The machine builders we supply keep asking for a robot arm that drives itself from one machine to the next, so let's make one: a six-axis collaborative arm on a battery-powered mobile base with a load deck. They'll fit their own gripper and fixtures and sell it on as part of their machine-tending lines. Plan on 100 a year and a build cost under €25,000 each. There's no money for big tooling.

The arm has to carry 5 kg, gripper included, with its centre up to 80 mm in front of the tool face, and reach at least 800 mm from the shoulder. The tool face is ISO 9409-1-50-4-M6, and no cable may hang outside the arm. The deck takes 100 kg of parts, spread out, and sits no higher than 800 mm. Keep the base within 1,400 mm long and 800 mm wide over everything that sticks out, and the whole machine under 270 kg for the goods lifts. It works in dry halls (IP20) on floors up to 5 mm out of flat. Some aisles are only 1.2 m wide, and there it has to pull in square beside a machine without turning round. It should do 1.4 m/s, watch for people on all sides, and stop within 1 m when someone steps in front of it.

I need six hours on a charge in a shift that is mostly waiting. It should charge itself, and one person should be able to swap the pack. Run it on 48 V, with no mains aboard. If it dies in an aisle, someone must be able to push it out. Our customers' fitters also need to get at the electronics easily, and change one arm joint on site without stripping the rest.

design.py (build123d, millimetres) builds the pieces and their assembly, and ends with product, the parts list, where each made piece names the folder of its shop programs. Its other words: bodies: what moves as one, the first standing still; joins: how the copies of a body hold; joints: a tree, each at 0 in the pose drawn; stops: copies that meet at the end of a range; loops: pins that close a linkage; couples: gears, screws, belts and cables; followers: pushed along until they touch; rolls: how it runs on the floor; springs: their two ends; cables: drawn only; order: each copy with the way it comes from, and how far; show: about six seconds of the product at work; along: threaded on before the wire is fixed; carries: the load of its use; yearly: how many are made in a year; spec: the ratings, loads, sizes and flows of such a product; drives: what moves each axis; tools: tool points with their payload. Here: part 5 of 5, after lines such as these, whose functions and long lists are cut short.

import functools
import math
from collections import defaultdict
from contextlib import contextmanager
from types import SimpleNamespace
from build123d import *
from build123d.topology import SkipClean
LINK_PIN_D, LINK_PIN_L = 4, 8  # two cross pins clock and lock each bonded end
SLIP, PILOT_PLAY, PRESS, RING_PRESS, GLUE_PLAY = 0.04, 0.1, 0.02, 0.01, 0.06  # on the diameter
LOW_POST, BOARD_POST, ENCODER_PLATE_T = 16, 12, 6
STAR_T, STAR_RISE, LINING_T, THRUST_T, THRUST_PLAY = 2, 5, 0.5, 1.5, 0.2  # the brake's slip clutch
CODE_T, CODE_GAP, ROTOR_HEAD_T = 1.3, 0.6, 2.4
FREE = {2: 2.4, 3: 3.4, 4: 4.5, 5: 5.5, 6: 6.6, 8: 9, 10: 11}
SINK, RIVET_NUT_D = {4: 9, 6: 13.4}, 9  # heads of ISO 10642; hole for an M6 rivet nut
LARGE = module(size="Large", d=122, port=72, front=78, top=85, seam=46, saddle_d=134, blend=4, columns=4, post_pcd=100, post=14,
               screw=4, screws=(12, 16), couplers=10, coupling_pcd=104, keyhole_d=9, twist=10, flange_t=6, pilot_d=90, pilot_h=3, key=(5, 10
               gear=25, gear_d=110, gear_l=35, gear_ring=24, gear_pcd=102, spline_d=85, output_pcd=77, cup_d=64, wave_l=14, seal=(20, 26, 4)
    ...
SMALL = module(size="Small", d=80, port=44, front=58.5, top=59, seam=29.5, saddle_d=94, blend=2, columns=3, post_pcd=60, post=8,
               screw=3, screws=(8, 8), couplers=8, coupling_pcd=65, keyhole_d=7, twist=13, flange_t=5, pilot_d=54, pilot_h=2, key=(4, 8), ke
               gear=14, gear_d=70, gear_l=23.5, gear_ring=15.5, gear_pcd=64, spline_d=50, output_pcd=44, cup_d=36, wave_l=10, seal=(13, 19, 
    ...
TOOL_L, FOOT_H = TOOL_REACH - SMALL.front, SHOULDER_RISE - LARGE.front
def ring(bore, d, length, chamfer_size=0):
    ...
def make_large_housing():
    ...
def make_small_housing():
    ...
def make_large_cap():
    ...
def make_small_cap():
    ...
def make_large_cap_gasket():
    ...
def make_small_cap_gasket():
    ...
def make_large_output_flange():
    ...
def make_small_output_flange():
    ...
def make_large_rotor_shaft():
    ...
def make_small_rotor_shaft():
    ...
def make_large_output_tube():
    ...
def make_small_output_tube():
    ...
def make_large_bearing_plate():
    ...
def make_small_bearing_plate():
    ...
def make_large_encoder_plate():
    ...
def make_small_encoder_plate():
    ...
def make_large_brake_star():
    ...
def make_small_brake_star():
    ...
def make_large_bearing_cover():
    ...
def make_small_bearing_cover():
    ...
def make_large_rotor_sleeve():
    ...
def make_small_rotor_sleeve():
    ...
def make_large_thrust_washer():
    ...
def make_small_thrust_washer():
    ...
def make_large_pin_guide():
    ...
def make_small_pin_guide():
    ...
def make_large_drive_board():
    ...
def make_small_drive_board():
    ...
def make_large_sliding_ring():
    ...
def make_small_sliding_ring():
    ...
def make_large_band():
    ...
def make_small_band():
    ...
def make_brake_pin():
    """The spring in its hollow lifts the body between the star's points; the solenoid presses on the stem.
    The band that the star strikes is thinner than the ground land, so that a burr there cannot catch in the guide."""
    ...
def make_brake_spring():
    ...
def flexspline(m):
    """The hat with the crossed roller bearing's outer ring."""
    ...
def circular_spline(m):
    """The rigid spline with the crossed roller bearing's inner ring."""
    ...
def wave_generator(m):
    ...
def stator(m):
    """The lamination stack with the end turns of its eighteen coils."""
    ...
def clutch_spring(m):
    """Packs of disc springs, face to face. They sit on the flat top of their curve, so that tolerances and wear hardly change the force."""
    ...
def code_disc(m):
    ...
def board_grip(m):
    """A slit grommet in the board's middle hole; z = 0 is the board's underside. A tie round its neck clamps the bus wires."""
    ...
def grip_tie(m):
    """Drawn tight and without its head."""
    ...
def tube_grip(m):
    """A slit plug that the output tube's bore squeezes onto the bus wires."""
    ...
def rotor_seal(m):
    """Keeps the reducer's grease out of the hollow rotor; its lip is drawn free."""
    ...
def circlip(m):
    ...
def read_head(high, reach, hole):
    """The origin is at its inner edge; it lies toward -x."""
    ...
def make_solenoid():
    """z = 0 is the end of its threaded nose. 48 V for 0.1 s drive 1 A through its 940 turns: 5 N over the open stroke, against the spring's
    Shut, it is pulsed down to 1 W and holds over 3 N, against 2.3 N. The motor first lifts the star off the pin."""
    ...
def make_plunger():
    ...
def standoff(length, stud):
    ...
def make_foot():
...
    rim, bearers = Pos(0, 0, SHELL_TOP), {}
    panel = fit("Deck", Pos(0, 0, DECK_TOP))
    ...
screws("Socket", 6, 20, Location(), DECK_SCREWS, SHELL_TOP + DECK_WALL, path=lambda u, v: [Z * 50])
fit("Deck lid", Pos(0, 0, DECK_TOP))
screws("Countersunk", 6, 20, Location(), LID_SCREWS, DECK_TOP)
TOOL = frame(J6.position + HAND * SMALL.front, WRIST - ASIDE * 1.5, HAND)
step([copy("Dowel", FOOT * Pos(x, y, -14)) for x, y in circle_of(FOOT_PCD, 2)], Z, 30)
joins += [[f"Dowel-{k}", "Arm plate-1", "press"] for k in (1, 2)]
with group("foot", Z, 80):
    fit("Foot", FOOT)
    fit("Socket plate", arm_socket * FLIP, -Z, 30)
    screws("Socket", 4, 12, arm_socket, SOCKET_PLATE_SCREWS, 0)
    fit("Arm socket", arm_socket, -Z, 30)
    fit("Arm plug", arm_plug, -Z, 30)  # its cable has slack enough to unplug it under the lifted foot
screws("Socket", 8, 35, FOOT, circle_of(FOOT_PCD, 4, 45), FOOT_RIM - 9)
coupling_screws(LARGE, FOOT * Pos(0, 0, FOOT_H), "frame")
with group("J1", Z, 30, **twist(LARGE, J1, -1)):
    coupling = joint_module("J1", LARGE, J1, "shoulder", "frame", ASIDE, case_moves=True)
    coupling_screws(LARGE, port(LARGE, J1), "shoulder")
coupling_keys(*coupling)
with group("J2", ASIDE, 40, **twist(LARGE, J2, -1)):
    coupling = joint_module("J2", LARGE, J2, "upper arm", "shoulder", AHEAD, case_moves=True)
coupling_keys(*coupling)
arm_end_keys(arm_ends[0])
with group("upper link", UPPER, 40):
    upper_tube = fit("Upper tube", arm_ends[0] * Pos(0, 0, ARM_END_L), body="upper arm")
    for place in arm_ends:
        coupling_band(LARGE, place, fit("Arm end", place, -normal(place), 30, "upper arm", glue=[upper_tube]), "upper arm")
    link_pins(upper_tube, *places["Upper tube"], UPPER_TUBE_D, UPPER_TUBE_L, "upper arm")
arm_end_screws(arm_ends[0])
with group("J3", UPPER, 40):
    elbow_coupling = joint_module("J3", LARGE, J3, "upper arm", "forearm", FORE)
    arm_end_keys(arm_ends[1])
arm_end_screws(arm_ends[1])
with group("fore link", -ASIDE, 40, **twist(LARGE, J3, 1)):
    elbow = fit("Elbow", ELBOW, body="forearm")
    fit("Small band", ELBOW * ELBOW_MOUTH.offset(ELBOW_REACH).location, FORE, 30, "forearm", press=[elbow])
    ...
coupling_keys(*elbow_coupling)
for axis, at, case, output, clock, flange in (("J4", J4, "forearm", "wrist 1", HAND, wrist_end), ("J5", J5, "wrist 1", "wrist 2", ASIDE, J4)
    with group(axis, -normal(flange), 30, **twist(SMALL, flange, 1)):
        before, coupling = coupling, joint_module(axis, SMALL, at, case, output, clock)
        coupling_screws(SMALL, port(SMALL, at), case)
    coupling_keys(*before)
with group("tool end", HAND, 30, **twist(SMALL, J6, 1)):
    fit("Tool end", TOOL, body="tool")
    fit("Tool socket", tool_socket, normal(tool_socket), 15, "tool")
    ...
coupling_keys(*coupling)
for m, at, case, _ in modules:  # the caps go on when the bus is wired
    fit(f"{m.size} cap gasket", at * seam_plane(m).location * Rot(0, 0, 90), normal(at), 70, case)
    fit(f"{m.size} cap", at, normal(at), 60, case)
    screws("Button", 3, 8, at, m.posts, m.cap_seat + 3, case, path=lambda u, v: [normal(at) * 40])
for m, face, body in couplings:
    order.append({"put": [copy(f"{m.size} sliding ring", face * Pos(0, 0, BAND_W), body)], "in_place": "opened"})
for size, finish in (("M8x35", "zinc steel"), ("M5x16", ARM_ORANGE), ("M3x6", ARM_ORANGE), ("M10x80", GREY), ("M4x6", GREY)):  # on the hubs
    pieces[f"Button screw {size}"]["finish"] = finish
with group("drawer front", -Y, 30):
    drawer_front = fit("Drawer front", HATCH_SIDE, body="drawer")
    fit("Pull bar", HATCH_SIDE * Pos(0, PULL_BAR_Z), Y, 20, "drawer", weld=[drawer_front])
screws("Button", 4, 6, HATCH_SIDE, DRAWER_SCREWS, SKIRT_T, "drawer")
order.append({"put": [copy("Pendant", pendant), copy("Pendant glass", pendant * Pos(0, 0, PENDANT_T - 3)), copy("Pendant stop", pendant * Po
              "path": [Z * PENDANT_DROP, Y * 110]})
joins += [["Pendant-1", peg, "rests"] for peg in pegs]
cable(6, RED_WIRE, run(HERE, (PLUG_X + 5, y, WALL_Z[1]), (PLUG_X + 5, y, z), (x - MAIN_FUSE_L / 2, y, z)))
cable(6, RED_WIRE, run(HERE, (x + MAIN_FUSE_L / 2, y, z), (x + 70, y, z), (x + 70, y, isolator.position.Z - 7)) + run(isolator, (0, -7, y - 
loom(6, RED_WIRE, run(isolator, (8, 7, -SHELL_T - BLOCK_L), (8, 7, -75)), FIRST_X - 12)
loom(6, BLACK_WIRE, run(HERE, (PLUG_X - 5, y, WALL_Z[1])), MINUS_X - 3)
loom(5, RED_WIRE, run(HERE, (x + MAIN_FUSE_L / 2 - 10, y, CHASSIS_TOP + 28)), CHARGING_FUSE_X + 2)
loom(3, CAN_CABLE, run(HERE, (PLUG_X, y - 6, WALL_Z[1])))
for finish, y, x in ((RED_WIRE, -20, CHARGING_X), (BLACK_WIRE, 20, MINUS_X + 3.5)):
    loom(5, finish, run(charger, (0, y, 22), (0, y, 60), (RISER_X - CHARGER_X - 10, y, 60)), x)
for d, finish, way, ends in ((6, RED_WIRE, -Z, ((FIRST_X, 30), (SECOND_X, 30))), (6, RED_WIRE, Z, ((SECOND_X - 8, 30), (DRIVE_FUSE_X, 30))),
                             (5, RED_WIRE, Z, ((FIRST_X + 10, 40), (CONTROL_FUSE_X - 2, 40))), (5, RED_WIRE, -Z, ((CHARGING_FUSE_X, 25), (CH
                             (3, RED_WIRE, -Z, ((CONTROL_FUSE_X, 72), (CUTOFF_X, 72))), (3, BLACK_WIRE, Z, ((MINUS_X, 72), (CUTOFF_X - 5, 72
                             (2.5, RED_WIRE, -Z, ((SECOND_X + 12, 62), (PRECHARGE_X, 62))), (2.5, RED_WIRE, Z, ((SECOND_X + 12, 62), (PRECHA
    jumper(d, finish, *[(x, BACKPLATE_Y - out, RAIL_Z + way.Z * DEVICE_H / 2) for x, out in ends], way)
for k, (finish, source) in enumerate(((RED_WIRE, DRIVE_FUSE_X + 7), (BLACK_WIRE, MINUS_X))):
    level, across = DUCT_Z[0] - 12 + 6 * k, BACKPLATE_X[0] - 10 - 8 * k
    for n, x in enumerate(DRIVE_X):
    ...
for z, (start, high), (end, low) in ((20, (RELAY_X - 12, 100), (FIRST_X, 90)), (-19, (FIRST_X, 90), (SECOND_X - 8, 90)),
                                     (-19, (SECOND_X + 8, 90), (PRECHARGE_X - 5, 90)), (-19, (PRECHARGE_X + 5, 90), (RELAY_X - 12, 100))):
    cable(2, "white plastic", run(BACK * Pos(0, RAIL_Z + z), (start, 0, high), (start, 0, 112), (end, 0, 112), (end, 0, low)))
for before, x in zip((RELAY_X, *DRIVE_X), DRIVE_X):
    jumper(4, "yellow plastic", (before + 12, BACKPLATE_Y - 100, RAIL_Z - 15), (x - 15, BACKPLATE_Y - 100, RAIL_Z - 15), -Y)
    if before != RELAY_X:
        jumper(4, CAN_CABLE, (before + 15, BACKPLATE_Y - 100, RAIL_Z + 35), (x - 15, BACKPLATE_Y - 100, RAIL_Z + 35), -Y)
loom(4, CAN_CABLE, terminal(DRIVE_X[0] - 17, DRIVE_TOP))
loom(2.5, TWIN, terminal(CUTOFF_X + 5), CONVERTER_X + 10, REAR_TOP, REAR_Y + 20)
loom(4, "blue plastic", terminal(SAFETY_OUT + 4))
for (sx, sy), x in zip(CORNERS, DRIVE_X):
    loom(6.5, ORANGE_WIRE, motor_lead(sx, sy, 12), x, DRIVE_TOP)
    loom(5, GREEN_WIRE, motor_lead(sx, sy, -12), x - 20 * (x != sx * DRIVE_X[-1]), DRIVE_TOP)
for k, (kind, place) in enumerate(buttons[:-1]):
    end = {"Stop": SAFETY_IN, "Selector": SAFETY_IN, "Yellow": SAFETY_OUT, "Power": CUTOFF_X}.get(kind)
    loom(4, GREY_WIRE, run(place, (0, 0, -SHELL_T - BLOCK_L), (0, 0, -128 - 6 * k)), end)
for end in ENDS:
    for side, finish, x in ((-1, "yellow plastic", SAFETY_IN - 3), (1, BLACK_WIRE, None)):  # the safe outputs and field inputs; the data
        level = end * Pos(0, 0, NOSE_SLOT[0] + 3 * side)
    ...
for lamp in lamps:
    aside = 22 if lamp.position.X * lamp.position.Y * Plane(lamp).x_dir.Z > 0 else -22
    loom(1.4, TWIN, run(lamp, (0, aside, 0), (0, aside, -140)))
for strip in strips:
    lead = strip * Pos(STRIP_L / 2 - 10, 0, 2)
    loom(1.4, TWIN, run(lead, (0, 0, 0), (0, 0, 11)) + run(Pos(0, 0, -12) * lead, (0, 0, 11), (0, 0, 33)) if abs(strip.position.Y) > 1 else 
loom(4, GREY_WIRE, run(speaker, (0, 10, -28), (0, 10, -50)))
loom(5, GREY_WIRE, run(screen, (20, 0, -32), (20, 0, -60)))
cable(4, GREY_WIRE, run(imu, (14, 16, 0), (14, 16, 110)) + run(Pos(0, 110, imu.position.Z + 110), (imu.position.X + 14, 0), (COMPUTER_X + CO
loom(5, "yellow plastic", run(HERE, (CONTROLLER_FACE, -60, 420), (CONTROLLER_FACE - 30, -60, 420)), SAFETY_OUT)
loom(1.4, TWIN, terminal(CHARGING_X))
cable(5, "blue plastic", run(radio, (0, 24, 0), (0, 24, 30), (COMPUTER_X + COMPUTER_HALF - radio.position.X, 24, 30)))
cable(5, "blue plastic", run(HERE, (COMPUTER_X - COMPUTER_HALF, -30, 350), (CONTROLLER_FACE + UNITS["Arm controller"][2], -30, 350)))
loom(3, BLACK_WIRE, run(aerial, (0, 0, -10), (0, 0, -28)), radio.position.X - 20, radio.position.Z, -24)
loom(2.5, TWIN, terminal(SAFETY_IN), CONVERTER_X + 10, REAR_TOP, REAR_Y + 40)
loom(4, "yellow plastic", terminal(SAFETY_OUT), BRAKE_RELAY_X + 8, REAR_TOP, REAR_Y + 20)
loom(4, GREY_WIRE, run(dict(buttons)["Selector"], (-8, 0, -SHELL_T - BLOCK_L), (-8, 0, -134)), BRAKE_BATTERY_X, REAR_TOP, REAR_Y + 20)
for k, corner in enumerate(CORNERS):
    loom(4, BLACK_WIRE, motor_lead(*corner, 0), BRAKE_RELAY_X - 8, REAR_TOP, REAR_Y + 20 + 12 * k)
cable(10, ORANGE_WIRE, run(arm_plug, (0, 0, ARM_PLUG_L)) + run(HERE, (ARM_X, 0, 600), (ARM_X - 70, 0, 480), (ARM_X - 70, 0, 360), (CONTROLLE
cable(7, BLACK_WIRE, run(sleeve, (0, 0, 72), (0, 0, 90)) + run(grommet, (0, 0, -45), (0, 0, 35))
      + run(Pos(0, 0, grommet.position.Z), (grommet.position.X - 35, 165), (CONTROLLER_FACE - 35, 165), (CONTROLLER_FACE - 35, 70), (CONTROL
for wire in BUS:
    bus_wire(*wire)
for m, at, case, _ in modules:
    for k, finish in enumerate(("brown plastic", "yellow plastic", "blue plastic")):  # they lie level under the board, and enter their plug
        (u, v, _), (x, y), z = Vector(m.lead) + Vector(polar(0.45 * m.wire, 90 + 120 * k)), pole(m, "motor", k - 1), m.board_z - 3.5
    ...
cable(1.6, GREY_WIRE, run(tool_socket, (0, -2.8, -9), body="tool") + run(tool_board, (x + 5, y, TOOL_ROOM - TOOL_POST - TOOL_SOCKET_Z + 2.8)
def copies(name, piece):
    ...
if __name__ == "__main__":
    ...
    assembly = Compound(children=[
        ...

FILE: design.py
        *copies("Isolator body", switch_block(52)),  # Isolator body
        *copies("Aerial", make_aerial()),  # Aerial
        *copies("Nut M6", nut(6, 10, 5.2)),  # Nut M6
        *copies("Loudspeaker", make_loudspeaker()),  # Loudspeaker
        *copies("Touch screen", make_touch_screen()),  # Touch screen
        *copies("Touch glass", slab(*SCREEN_GLASS, 1)),  # Touch glass
        *copies("Peg", make_peg()),  # Peg
        *copies("Grommet", make_grommet()),  # Grommet
        *copies("Long rail", make_long_rail()),  # Long rail
        *copies("Cross rail", make_cross_rail()),  # Cross rail
        *copies("Post", make_post()),  # Post
        *copies("Post pad", make_post_pad()),  # Post pad
        *copies("Lamp bracket", make_lamp_bracket()),  # Lamp bracket
        *copies("Clinch nut M5", clinch_nut(5, 8.7, 2)),  # Clinch nut M5
        *copies("Backplate fork", make_backplate_fork()),  # Backplate fork
        *copies("Rivet nut", ring(6, RIVET_NUT_D, 15)),  # Rivet nut
        *copies("Loom tie", make_loom_tie()),  # Loom tie

        *copies("Corner lamp", make_corner_lamp()),  # Corner lamp
        *copies("Arm plate", make_arm_plate()),  # Arm plate
        *copies("Deck", make_deck()),  # Deck
        *copies("Deck side", make_deck_side()),  # Deck side
        *copies("Deck corner", make_deck_corner()),  # Deck corner
        *copies("Deck end", make_deck_end()),  # Deck end
        *copies("Deck bearer", make_deck_bearer()),  # Deck bearer
        *copies("Deck lid", make_deck_lid()),  # Deck lid
        *copies("Dowel", pin(6, 24)),  # Dowel
        *copies("Foot", make_foot()),  # Foot
        *copies("Socket plate", make_socket_plate()),  # Socket plate
        *copies("Arm socket", make_arm_socket()),  # Arm socket
        *copies("Arm plug", make_arm_plug()),  # Arm plug
        *copies("Large housing", make_large_housing()),  # Large housing
        *copies("Bearing 6805 inner", race(LARGE.bearing, False)),  # Bearing 6805 inner
        *copies("Bearing 6805 outer", race(LARGE.bearing, True)),  # Bearing 6805 outer
        *copies("Large bearing cover", make_large_bearing_cover()),  # Large bearing cover
        *copies("Large stator", stator(LARGE)),  # Large stator
        *copies("Large rotor shaft", make_large_rotor_shaft()),  # Large rotor shaft
        *copies("Large rotor", ring(LARGE.rotor_bore, LARGE.stator_bore - 1, LARGE.stack)),  # Large rotor
        *copies("Large wave spring", ring(LARGE.bearing[1] - 4, LARGE.bearing[1] - 0.3, 1)),  # Large wave spring
        *copies("Large bearing plate", make_large_bearing_plate()),  # Large bearing plate
        *copies("Large pin guide", make_large_pin_guide()),  # Large pin guide
        *copies("Large rotor sleeve", make_large_rotor_sleeve()),  # Large rotor sleeve
        *copies("Large flexspline", flexspline(LARGE)),  # Large flexspline
        *copies("Large circular spline", circular_spline(LARGE)),  # Large circular spline
        *copies("Large wave generator", wave_generator(LARGE)),  # Large wave generator
        *copies("Large output flange", make_large_output_flange()),  # Large output flange
        *copies("Large rotor seal", rotor_seal(LARGE)),  # Large rotor seal
        *copies("Large coupling key", slab(LARGE.key[0], *LARGE.key)),  # Large coupling key
        *copies("Large output tube", make_large_output_tube()),  # Large output tube
        *copies("Large band", make_large_band()),  # Large band
        *copies("Large tube grip", tube_grip(LARGE)),  # Large tube grip
        *copies("Large clutch washer", ring(LARGE.star_bore, *LARGE.backing)),  # Large clutch washer
        *copies("Large clutch spring", clutch_spring(LARGE)),  # Large clutch spring
        *copies("Large thrust washer", make_large_thrust_washer()),  # Large thrust washer
        *copies("Large lining", ring(*LARGE.lining, LINING_T)),  # Large lining
        *copies("Large brake star", make_large_brake_star()),  # Large brake star
        *copies("Large circlip", circlip(LARGE)),  # Large circlip
        *copies("Large rotor code disc", code_disc(LARGE)),  # Large rotor code disc
        *copies("Brake spring", make_brake_spring()),  # Brake spring
        *copies("Brake pin", make_brake_pin()),  # Brake pin
        *copies("Standoff 16x5", standoff(LOW_POST, 5)),  # Standoff 16x5
        *copies("Large encoder plate", make_large_encoder_plate()),  # Large encoder plate
        *copies("Bearing 6802 inner", race(SMALL.bearing, False)),  # Bearing 6802 inner
        *copies("Bearing 6802 outer", race(SMALL.bearing, True)),  # Bearing 6802 outer
        *copies("Rotor read head", read_head(ROTOR_HEAD_T, 14, 2)),  # Rotor read head
        *copies("Output read head", read_head(4, 9.5, FREE[2])),  # Output read head
        *copies("Solenoid", make_solenoid()),  # Solenoid
        *copies("Plunger", make_plunger()),  # Plunger
        *copies("Large output code ring", ring(LARGE.tail[0] + RING_PRESS + GLUE_PLAY, 2 * LARGE.head_r, 4)),  # Large output code ring
        *copies("Large lead sleeve", ring(4.5, 5.8, LARGE.encoder_top - LARGE.plate_z)),  # Large lead sleeve
        *copies("Encoder lead sleeve", ring(4.5, 5.8, ENCODER_PLATE_T)),  # Encoder lead sleeve
        *copies("Standoff 12x10", standoff(BOARD_POST, 10)),  # Standoff 12x10
        *copies("Large drive board", make_large_drive_board()),  # Large drive board
        *copies("Large board grip", board_grip(LARGE)),  # Large board grip
        *copies("Large grip tie", grip_tie(LARGE)),  # Large grip tie
        *copies("Standoff 14x6", standoff(LARGE.post, 6)),  # Standoff 14x6
        *copies("Large cap gasket", make_large_cap_gasket()),  # Large cap gasket
        *copies("Large cap", make_large_cap()),  # Large cap
        *copies("Upper tube", make_upper_tube()),  # Upper tube
        *copies("Arm end", make_arm_end()),  # Arm end
        *copies("Link pin", pin(LINK_PIN_D, LINK_PIN_L)),  # Link pin
        *copies("Elbow", make_elbow()),  # Elbow
        *copies("Fore tube", make_fore_tube()),  # Fore tube
        *copies("Wrist end", make_wrist_end()),  # Wrist end
        *copies("Small band", make_small_band()),  # Small band
        *copies("Small housing", make_small_housing()),  # Small housing
        *copies("Small bearing cover", make_small_bearing_cover()),  # Small bearing cover
        *copies("Small stator", stator(SMALL)),  # Small stator
        *copies("Small rotor shaft", make_small_rotor_shaft()),  # Small rotor shaft
        *copies("Small rotor", ring(SMALL.rotor_bore, SMALL.stator_bore - 1, SMALL.stack)),  # Small rotor
        *copies("Small wave spring", ring(SMALL.bearing[1] - 4, SMALL.bearing[1] - 0.3, 1)),  # Small wave spring
        *copies("Small bearing plate", make_small_bearing_plate()),  # Small bearing plate
        *copies("Small pin guide", make_small_pin_guide()),  # Small pin guide
        *copies("Small rotor sleeve", make_small_rotor_sleeve()),  # Small rotor sleeve
        *copies("Small flexspline", flexspline(SMALL)),  # Small flexspline
        *copies("Small circular spline", circular_spline(SMALL)),  # Small circular spline
        *copies("Small wave generator", wave_generator(SMALL)),  # Small wave generator
        *copies("Small output flange", make_small_output_flange()),  # Small output flange
        *copies("Small rotor seal", rotor_seal(SMALL)),  # Small rotor seal
        *copies("Small coupling key", slab(SMALL.key[0], *SMALL.key)),  # Small coupling key
        *copies("Small output tube", make_small_output_tube()),  # Small output tube
        *copies("Small tube grip", tube_grip(SMALL)),  # Small tube grip
        *copies("Small clutch washer", ring(SMALL.star_bore, *SMALL.backing)),  # Small clutch washer
        *copies("Small clutch spring", clutch_spring(SMALL)),  # Small clutch spring
        *copies("Small thrust washer", make_small_thrust_washer()),  # Small thrust washer
        *copies("Small lining", ring(*SMALL.lining, LINING_T)),  # Small lining
        *copies("Small brake star", make_small_brake_star()),  # Small brake star
        *copies("Small circlip", circlip(SMALL)),  # Small circlip
        *copies("Small rotor code disc", code_disc(SMALL)),  # Small rotor code disc
        *copies("Small encoder plate", make_small_encoder_plate()),  # Small encoder plate
        *copies("Bearing 6800 inner", race(SMALL.tail, False)),  # Bearing 6800 inner
        *copies("Bearing 6800 outer", race(SMALL.tail, True)),  # Bearing 6800 outer
        *copies("Small output code ring", ring(SMALL.tail[0] + RING_PRESS + GLUE_PLAY, 2 * SMALL.head_r, 4)),  # Small output code ring
        *copies("Small lead sleeve", ring(4.5, 5.8, SMALL.encoder_top - SMALL.plate_z)),  # Small lead sleeve
        *copies("Small drive board", make_small_drive_board()),  # Small drive board
        *copies("Small board grip", board_grip(SMALL)),  # Small board grip
        *copies("Small grip tie", grip_tie(SMALL)),  # Small grip tie
        *copies("Standoff 8x6", standoff(SMALL.post, 6)),  # Standoff 8x6
        *copies("Small cap gasket", make_small_cap_gasket()),  # Small cap gasket
        *copies("Small cap", make_small_cap()),  # Small cap
        *copies("Tool end", make_tool_end()),  # Tool end
        *copies("Tool socket", make_tool_socket()),  # Tool socket
        *copies("Standoff 5x5", standoff(5, 5)),  # Standoff 5x5
        *copies("Tool board", make_tool_board()),  # Tool board
        *copies("Large sliding ring", make_large_sliding_ring()),  # Large sliding ring
        *copies("Small sliding ring", make_small_sliding_ring()),  # Small sliding ring
        *copies("Drawer front", make_drawer_front()),  # Drawer front
        *copies("Pull bar", make_pull_bar()),  # Pull bar
        *copies("Pendant", make_pendant()),  # Pendant
        *copies("Pendant glass", slab(*PENDANT_GLASS, 1)),  # Pendant glass
        *copies("Pendant stop", mushroom(28, 18)),  # Pendant stop
        *copies("Button screw M3x5", screw("ISO7380", 3, 5)),  # Button screw M3x5
        *copies("Button screw M3x6", screw("ISO7380", 3, 6)),  # Button screw M3x6
        *copies("Button screw M3x8", screw("ISO7380", 3, 8)),  # Button screw M3x8
        *copies("Button screw M4x6", screw("ISO7380", 4, 6)),  # Button screw M4x6
        *copies("Button screw M4x8", screw("ISO7380", 4, 8)),  # Button screw M4x8
        *copies("Button screw M4x10", screw("ISO7380", 4, 10)),  # Button screw M4x10
        *copies("Button screw M4x20", screw("ISO7380", 4, 20)),  # Button screw M4x20
        *copies("Button screw M5x8", screw("ISO7380", 5, 8)),  # Button screw M5x8
        *copies("Button screw M5x12", screw("ISO7380", 5, 12)),  # Button screw M5x12
        *copies("Button screw M5x16", screw("ISO7380", 5, 16)),  # Button screw M5x16
        *copies("Button screw M8x35", screw("ISO7380", 8, 35)),  # Button screw M8x35
        *copies("Button screw M10x80", screw("ISO7380", 10, 80)),  # Button screw M10x80
        *copies("Countersunk screw M4x8", screw("ISO10642", 4, 8)),  # Countersunk screw M4x8
        *copies("Countersunk screw M6x20", screw("ISO10642", 6, 20)),  # Countersunk screw M6x20
        *copies("Hex screw M3x10", screw("ISO4017", 3, 10)),  # Hex screw M3x10
        *copies("Hex screw M4x12", screw("ISO4017", 4, 12)),  # Hex screw M4x12
        *copies("Socket screw M2x5", screw("ISO4762", 2, 5)),  # Socket screw M2x5
        *copies("Socket screw M2x12", screw("ISO4762", 2, 12)),  # Socket screw M2x12
        *copies("Socket screw M3x6", screw("ISO4762", 3, 6)),  # Socket screw M3x6
        *copies("Socket screw M3x8", screw("ISO4762", 3, 8)),  # Socket screw M3x8
        *copies("Socket screw M3x10", screw("ISO4762", 3, 10)),  # Socket screw M3x10
        *copies("Socket screw M3x20", screw("ISO4762", 3, 20)),  # Socket screw M3x20
        *copies("Socket screw M4x12", screw("ISO4762", 4, 12)),  # Socket screw M4x12
        *copies("Socket screw M4x16", screw("ISO4762", 4, 16)),  # Socket screw M4x16
        *copies("Socket screw M4x30", screw("ISO4762", 4, 30)),  # Socket screw M4x30
        *copies("Socket screw M5x16", screw("ISO4762", 5, 16)),  # Socket screw M5x16
        *copies("Socket screw M6x10", screw("ISO4762", 6, 10)),  # Socket screw M6x10
        *copies("Socket screw M6x12", screw("ISO4762", 6, 12)),  # Socket screw M6x12
        *copies("Socket screw M6x16", screw("ISO4762", 6, 16)),  # Socket screw M6x16
        *copies("Socket screw M6x20", screw("ISO4762", 6, 20)),  # Socket screw M6x20
        *copies("Socket screw M8x16", screw("ISO4762", 8, 16)),  # Socket screw M8x16
        *copies("Socket screw M8x35", screw("ISO4762", 8, 35)),  # Socket screw M8x35
    ])

product = {
    "name": "Mecanum vehicle with six-axis collaborative arm",
    "yearly": 100,
    "pieces": pieces,
    "bodies": bodies,
    "joins": joins,
    # Each arm axis has its full 175 degrees each way; the controller keeps the arm off the cabinet and off itself
    "joints": joints,
    "stops": stops,
    "loops": loops,
    "couples": couples,
    "followers": followers,
    "springs": springs,
    "drives": drives,
    "tools": [{"on": "Tool end-1", "at": point(TOOL, 0, 0, TOOL_L), "payload_kg": 5}],
    "rolls": {"along": [1, 0, 0], "wheels": tyres},

    # Supply rails. Nothing is over 60 V and no mains comes aboard, so there is no protective earth
    #   48 V 60 A  battery > blind-mate socket > 60 A main fuse beside it > isolator > first contactor and control fuse (10 mm2); all return by the minus block
    #   48 V 20 A  floor contacts > charging relay, which the computer closes only on the dock > 30 A charging fuse > main fuse (6 mm2). That is the
    #              battery's side of the isolator: opened, it cuts battery and dock off from every load, and the relay drops
    #   48 V 20 A  charging socket behind the hatch > charging fuse: a hand charger wakes and fills a flat pack with everything switched off
    #   48 V 55 A  two contactors in series > 15 A fuses > four servo drives (10 A each, 30 A for a second; 2.5 mm2); 25 A fuse > arm controller (4 mm2).
    #              The first closes without current; the precharge relay across the second then fills the drives' 3 mF through 10 ohm (5 A, 0.3 s), and the second closes
    #   48 V 24 A  arm controller > orange cable > plug in the foot > red and black bus wires > 24 A screw terminals of J1 to J3 (2.5 mm2). The bridges draw
    #              only the power that their motors give, 10 A at rated torque and full speed; the controller plans all axes' moves within these 1150 W.
    #              It first tries the bus with 1 A, and stays off if a swapped pair holds the voltage down
    #   48 V 10 A  10 A fuse on J3's board > 17.5 A screw terminals of J4 to J6 (0.75 mm2) > tool board (0.5 A, own fuse)
    #   24 V 10 A  10 A control fuse > battery guard > converter > safety relay, brake relay and computer, which feed their sensors, lamps and panels, and by the yellow
    #              cable the arm controller's logic; 12 V and 3.3 V are made on each drive board. The power rocker switches the guard, which also
    #              opens by itself at 46 V; open, it draws 1 mA, 0.7 Ah a month
    #   24 V 1.2 A brake battery, which the converter keeps full > release input of the brake relay
    # Consumers
    #   wheel motors: servo drives, orange cables; wheel encoders: servo drives, green cables; violet CAN chain to the computer
    #   wheel brakes (7 W each): brake relay, black cables; the safety relay switches it and reads it back by a yellow cable
    #   selector: automatic, by hand, brakes released. In the third position one contact tells the safety relay, which keeps the contactors open, and the other
    #     switches the brake battery on: for half an hour the vehicle can be pushed, with a stop pressed, the isolator open or the pack flat
    #   joint motors: the six-FET bridge of their drive board, three leads in a side-entry plug (10 A, 15 A at peak, MR30; in the wrist 1.2 A and 3 A, JST XH)
    #   brake solenoids: its low-side switch (1 A), red and black leads
    #   rotor and output encoders, both absolute: its controller, grey leads; white and blue CAN pair from board to board; tool socket: tool board, grey lead
    #   stop buttons, reset buttons, switch edges, and the pendant's stop through the arm controller: safety relay. Every stop is a safe stop 1 (yellow chain):
    #     the drives brake at 2.5 m/s2, half of what lifts a wheel, and 0.7 s later their torque goes off, and brake relay and both contactors drop
    #   mirror contacts of both contactors and the precharge relay: safety relay, white loop; with one of them welded it cannot be reset
    #   lidars, which together see all round, and end scanners: safety relay, yellow cables. It picks their fields by the wheels' speed and direction; at 1.6 m/s
    #     a field is 1 m deep: 0.24 to respond, 0.51 to brake. A broken field gives the same stop, but the contactors stay in and no reset is needed. Their data: computer, black cables
    #   battery gauge, safety relay's state, inertial sensor, radio, touch panel, loudspeaker and halt buttons: computer, one cable each
    #   corner lamps, light strips and the charging relay's coil: computer, a red and a black wire each
    #   the only fan is inside the arm controller
    # The bus wires end in ferrules, and every other lead in a keyed plug; ferrules and CAN plugs pass the hollow shafts. A grip at each end of
    # a hollow shaft keeps the joint's twist off the terminals. The boards' plugs are not drawn
    "cables": cables,
    "order": order,
    "carries": [{"on": ["Deck lid-1"], "newtons": 1000}],
    "show": [{"move": {"roll": -400}, "seconds": 1.2},
             {"move": {"J1": -85, "J2": -55, "J3": 25, "J4": -30, "J5": 25, "J6": 90}, "seconds": 1.6},
             {"move": {"J1": -60, "J2": -20, "J3": 20, "J4": 0, "J5": -25, "J6": -90}, "seconds": 1},
             {"move": {"J1": 25, "J2": -55, "J3": -5, "J4": -62, "J5": 0, "J6": 0}, "seconds": 1.3},
             {"move": {"roll": 0, "J1": 0, "J2": 0, "J3": 0, "J4": 0}, "seconds": 1.3}],
    "spec": {"grams": 245000, "volts": 48, "ip": 20, "run_hours": 6, "mates": [["Tool end-1", "PCD 50"]]},
}
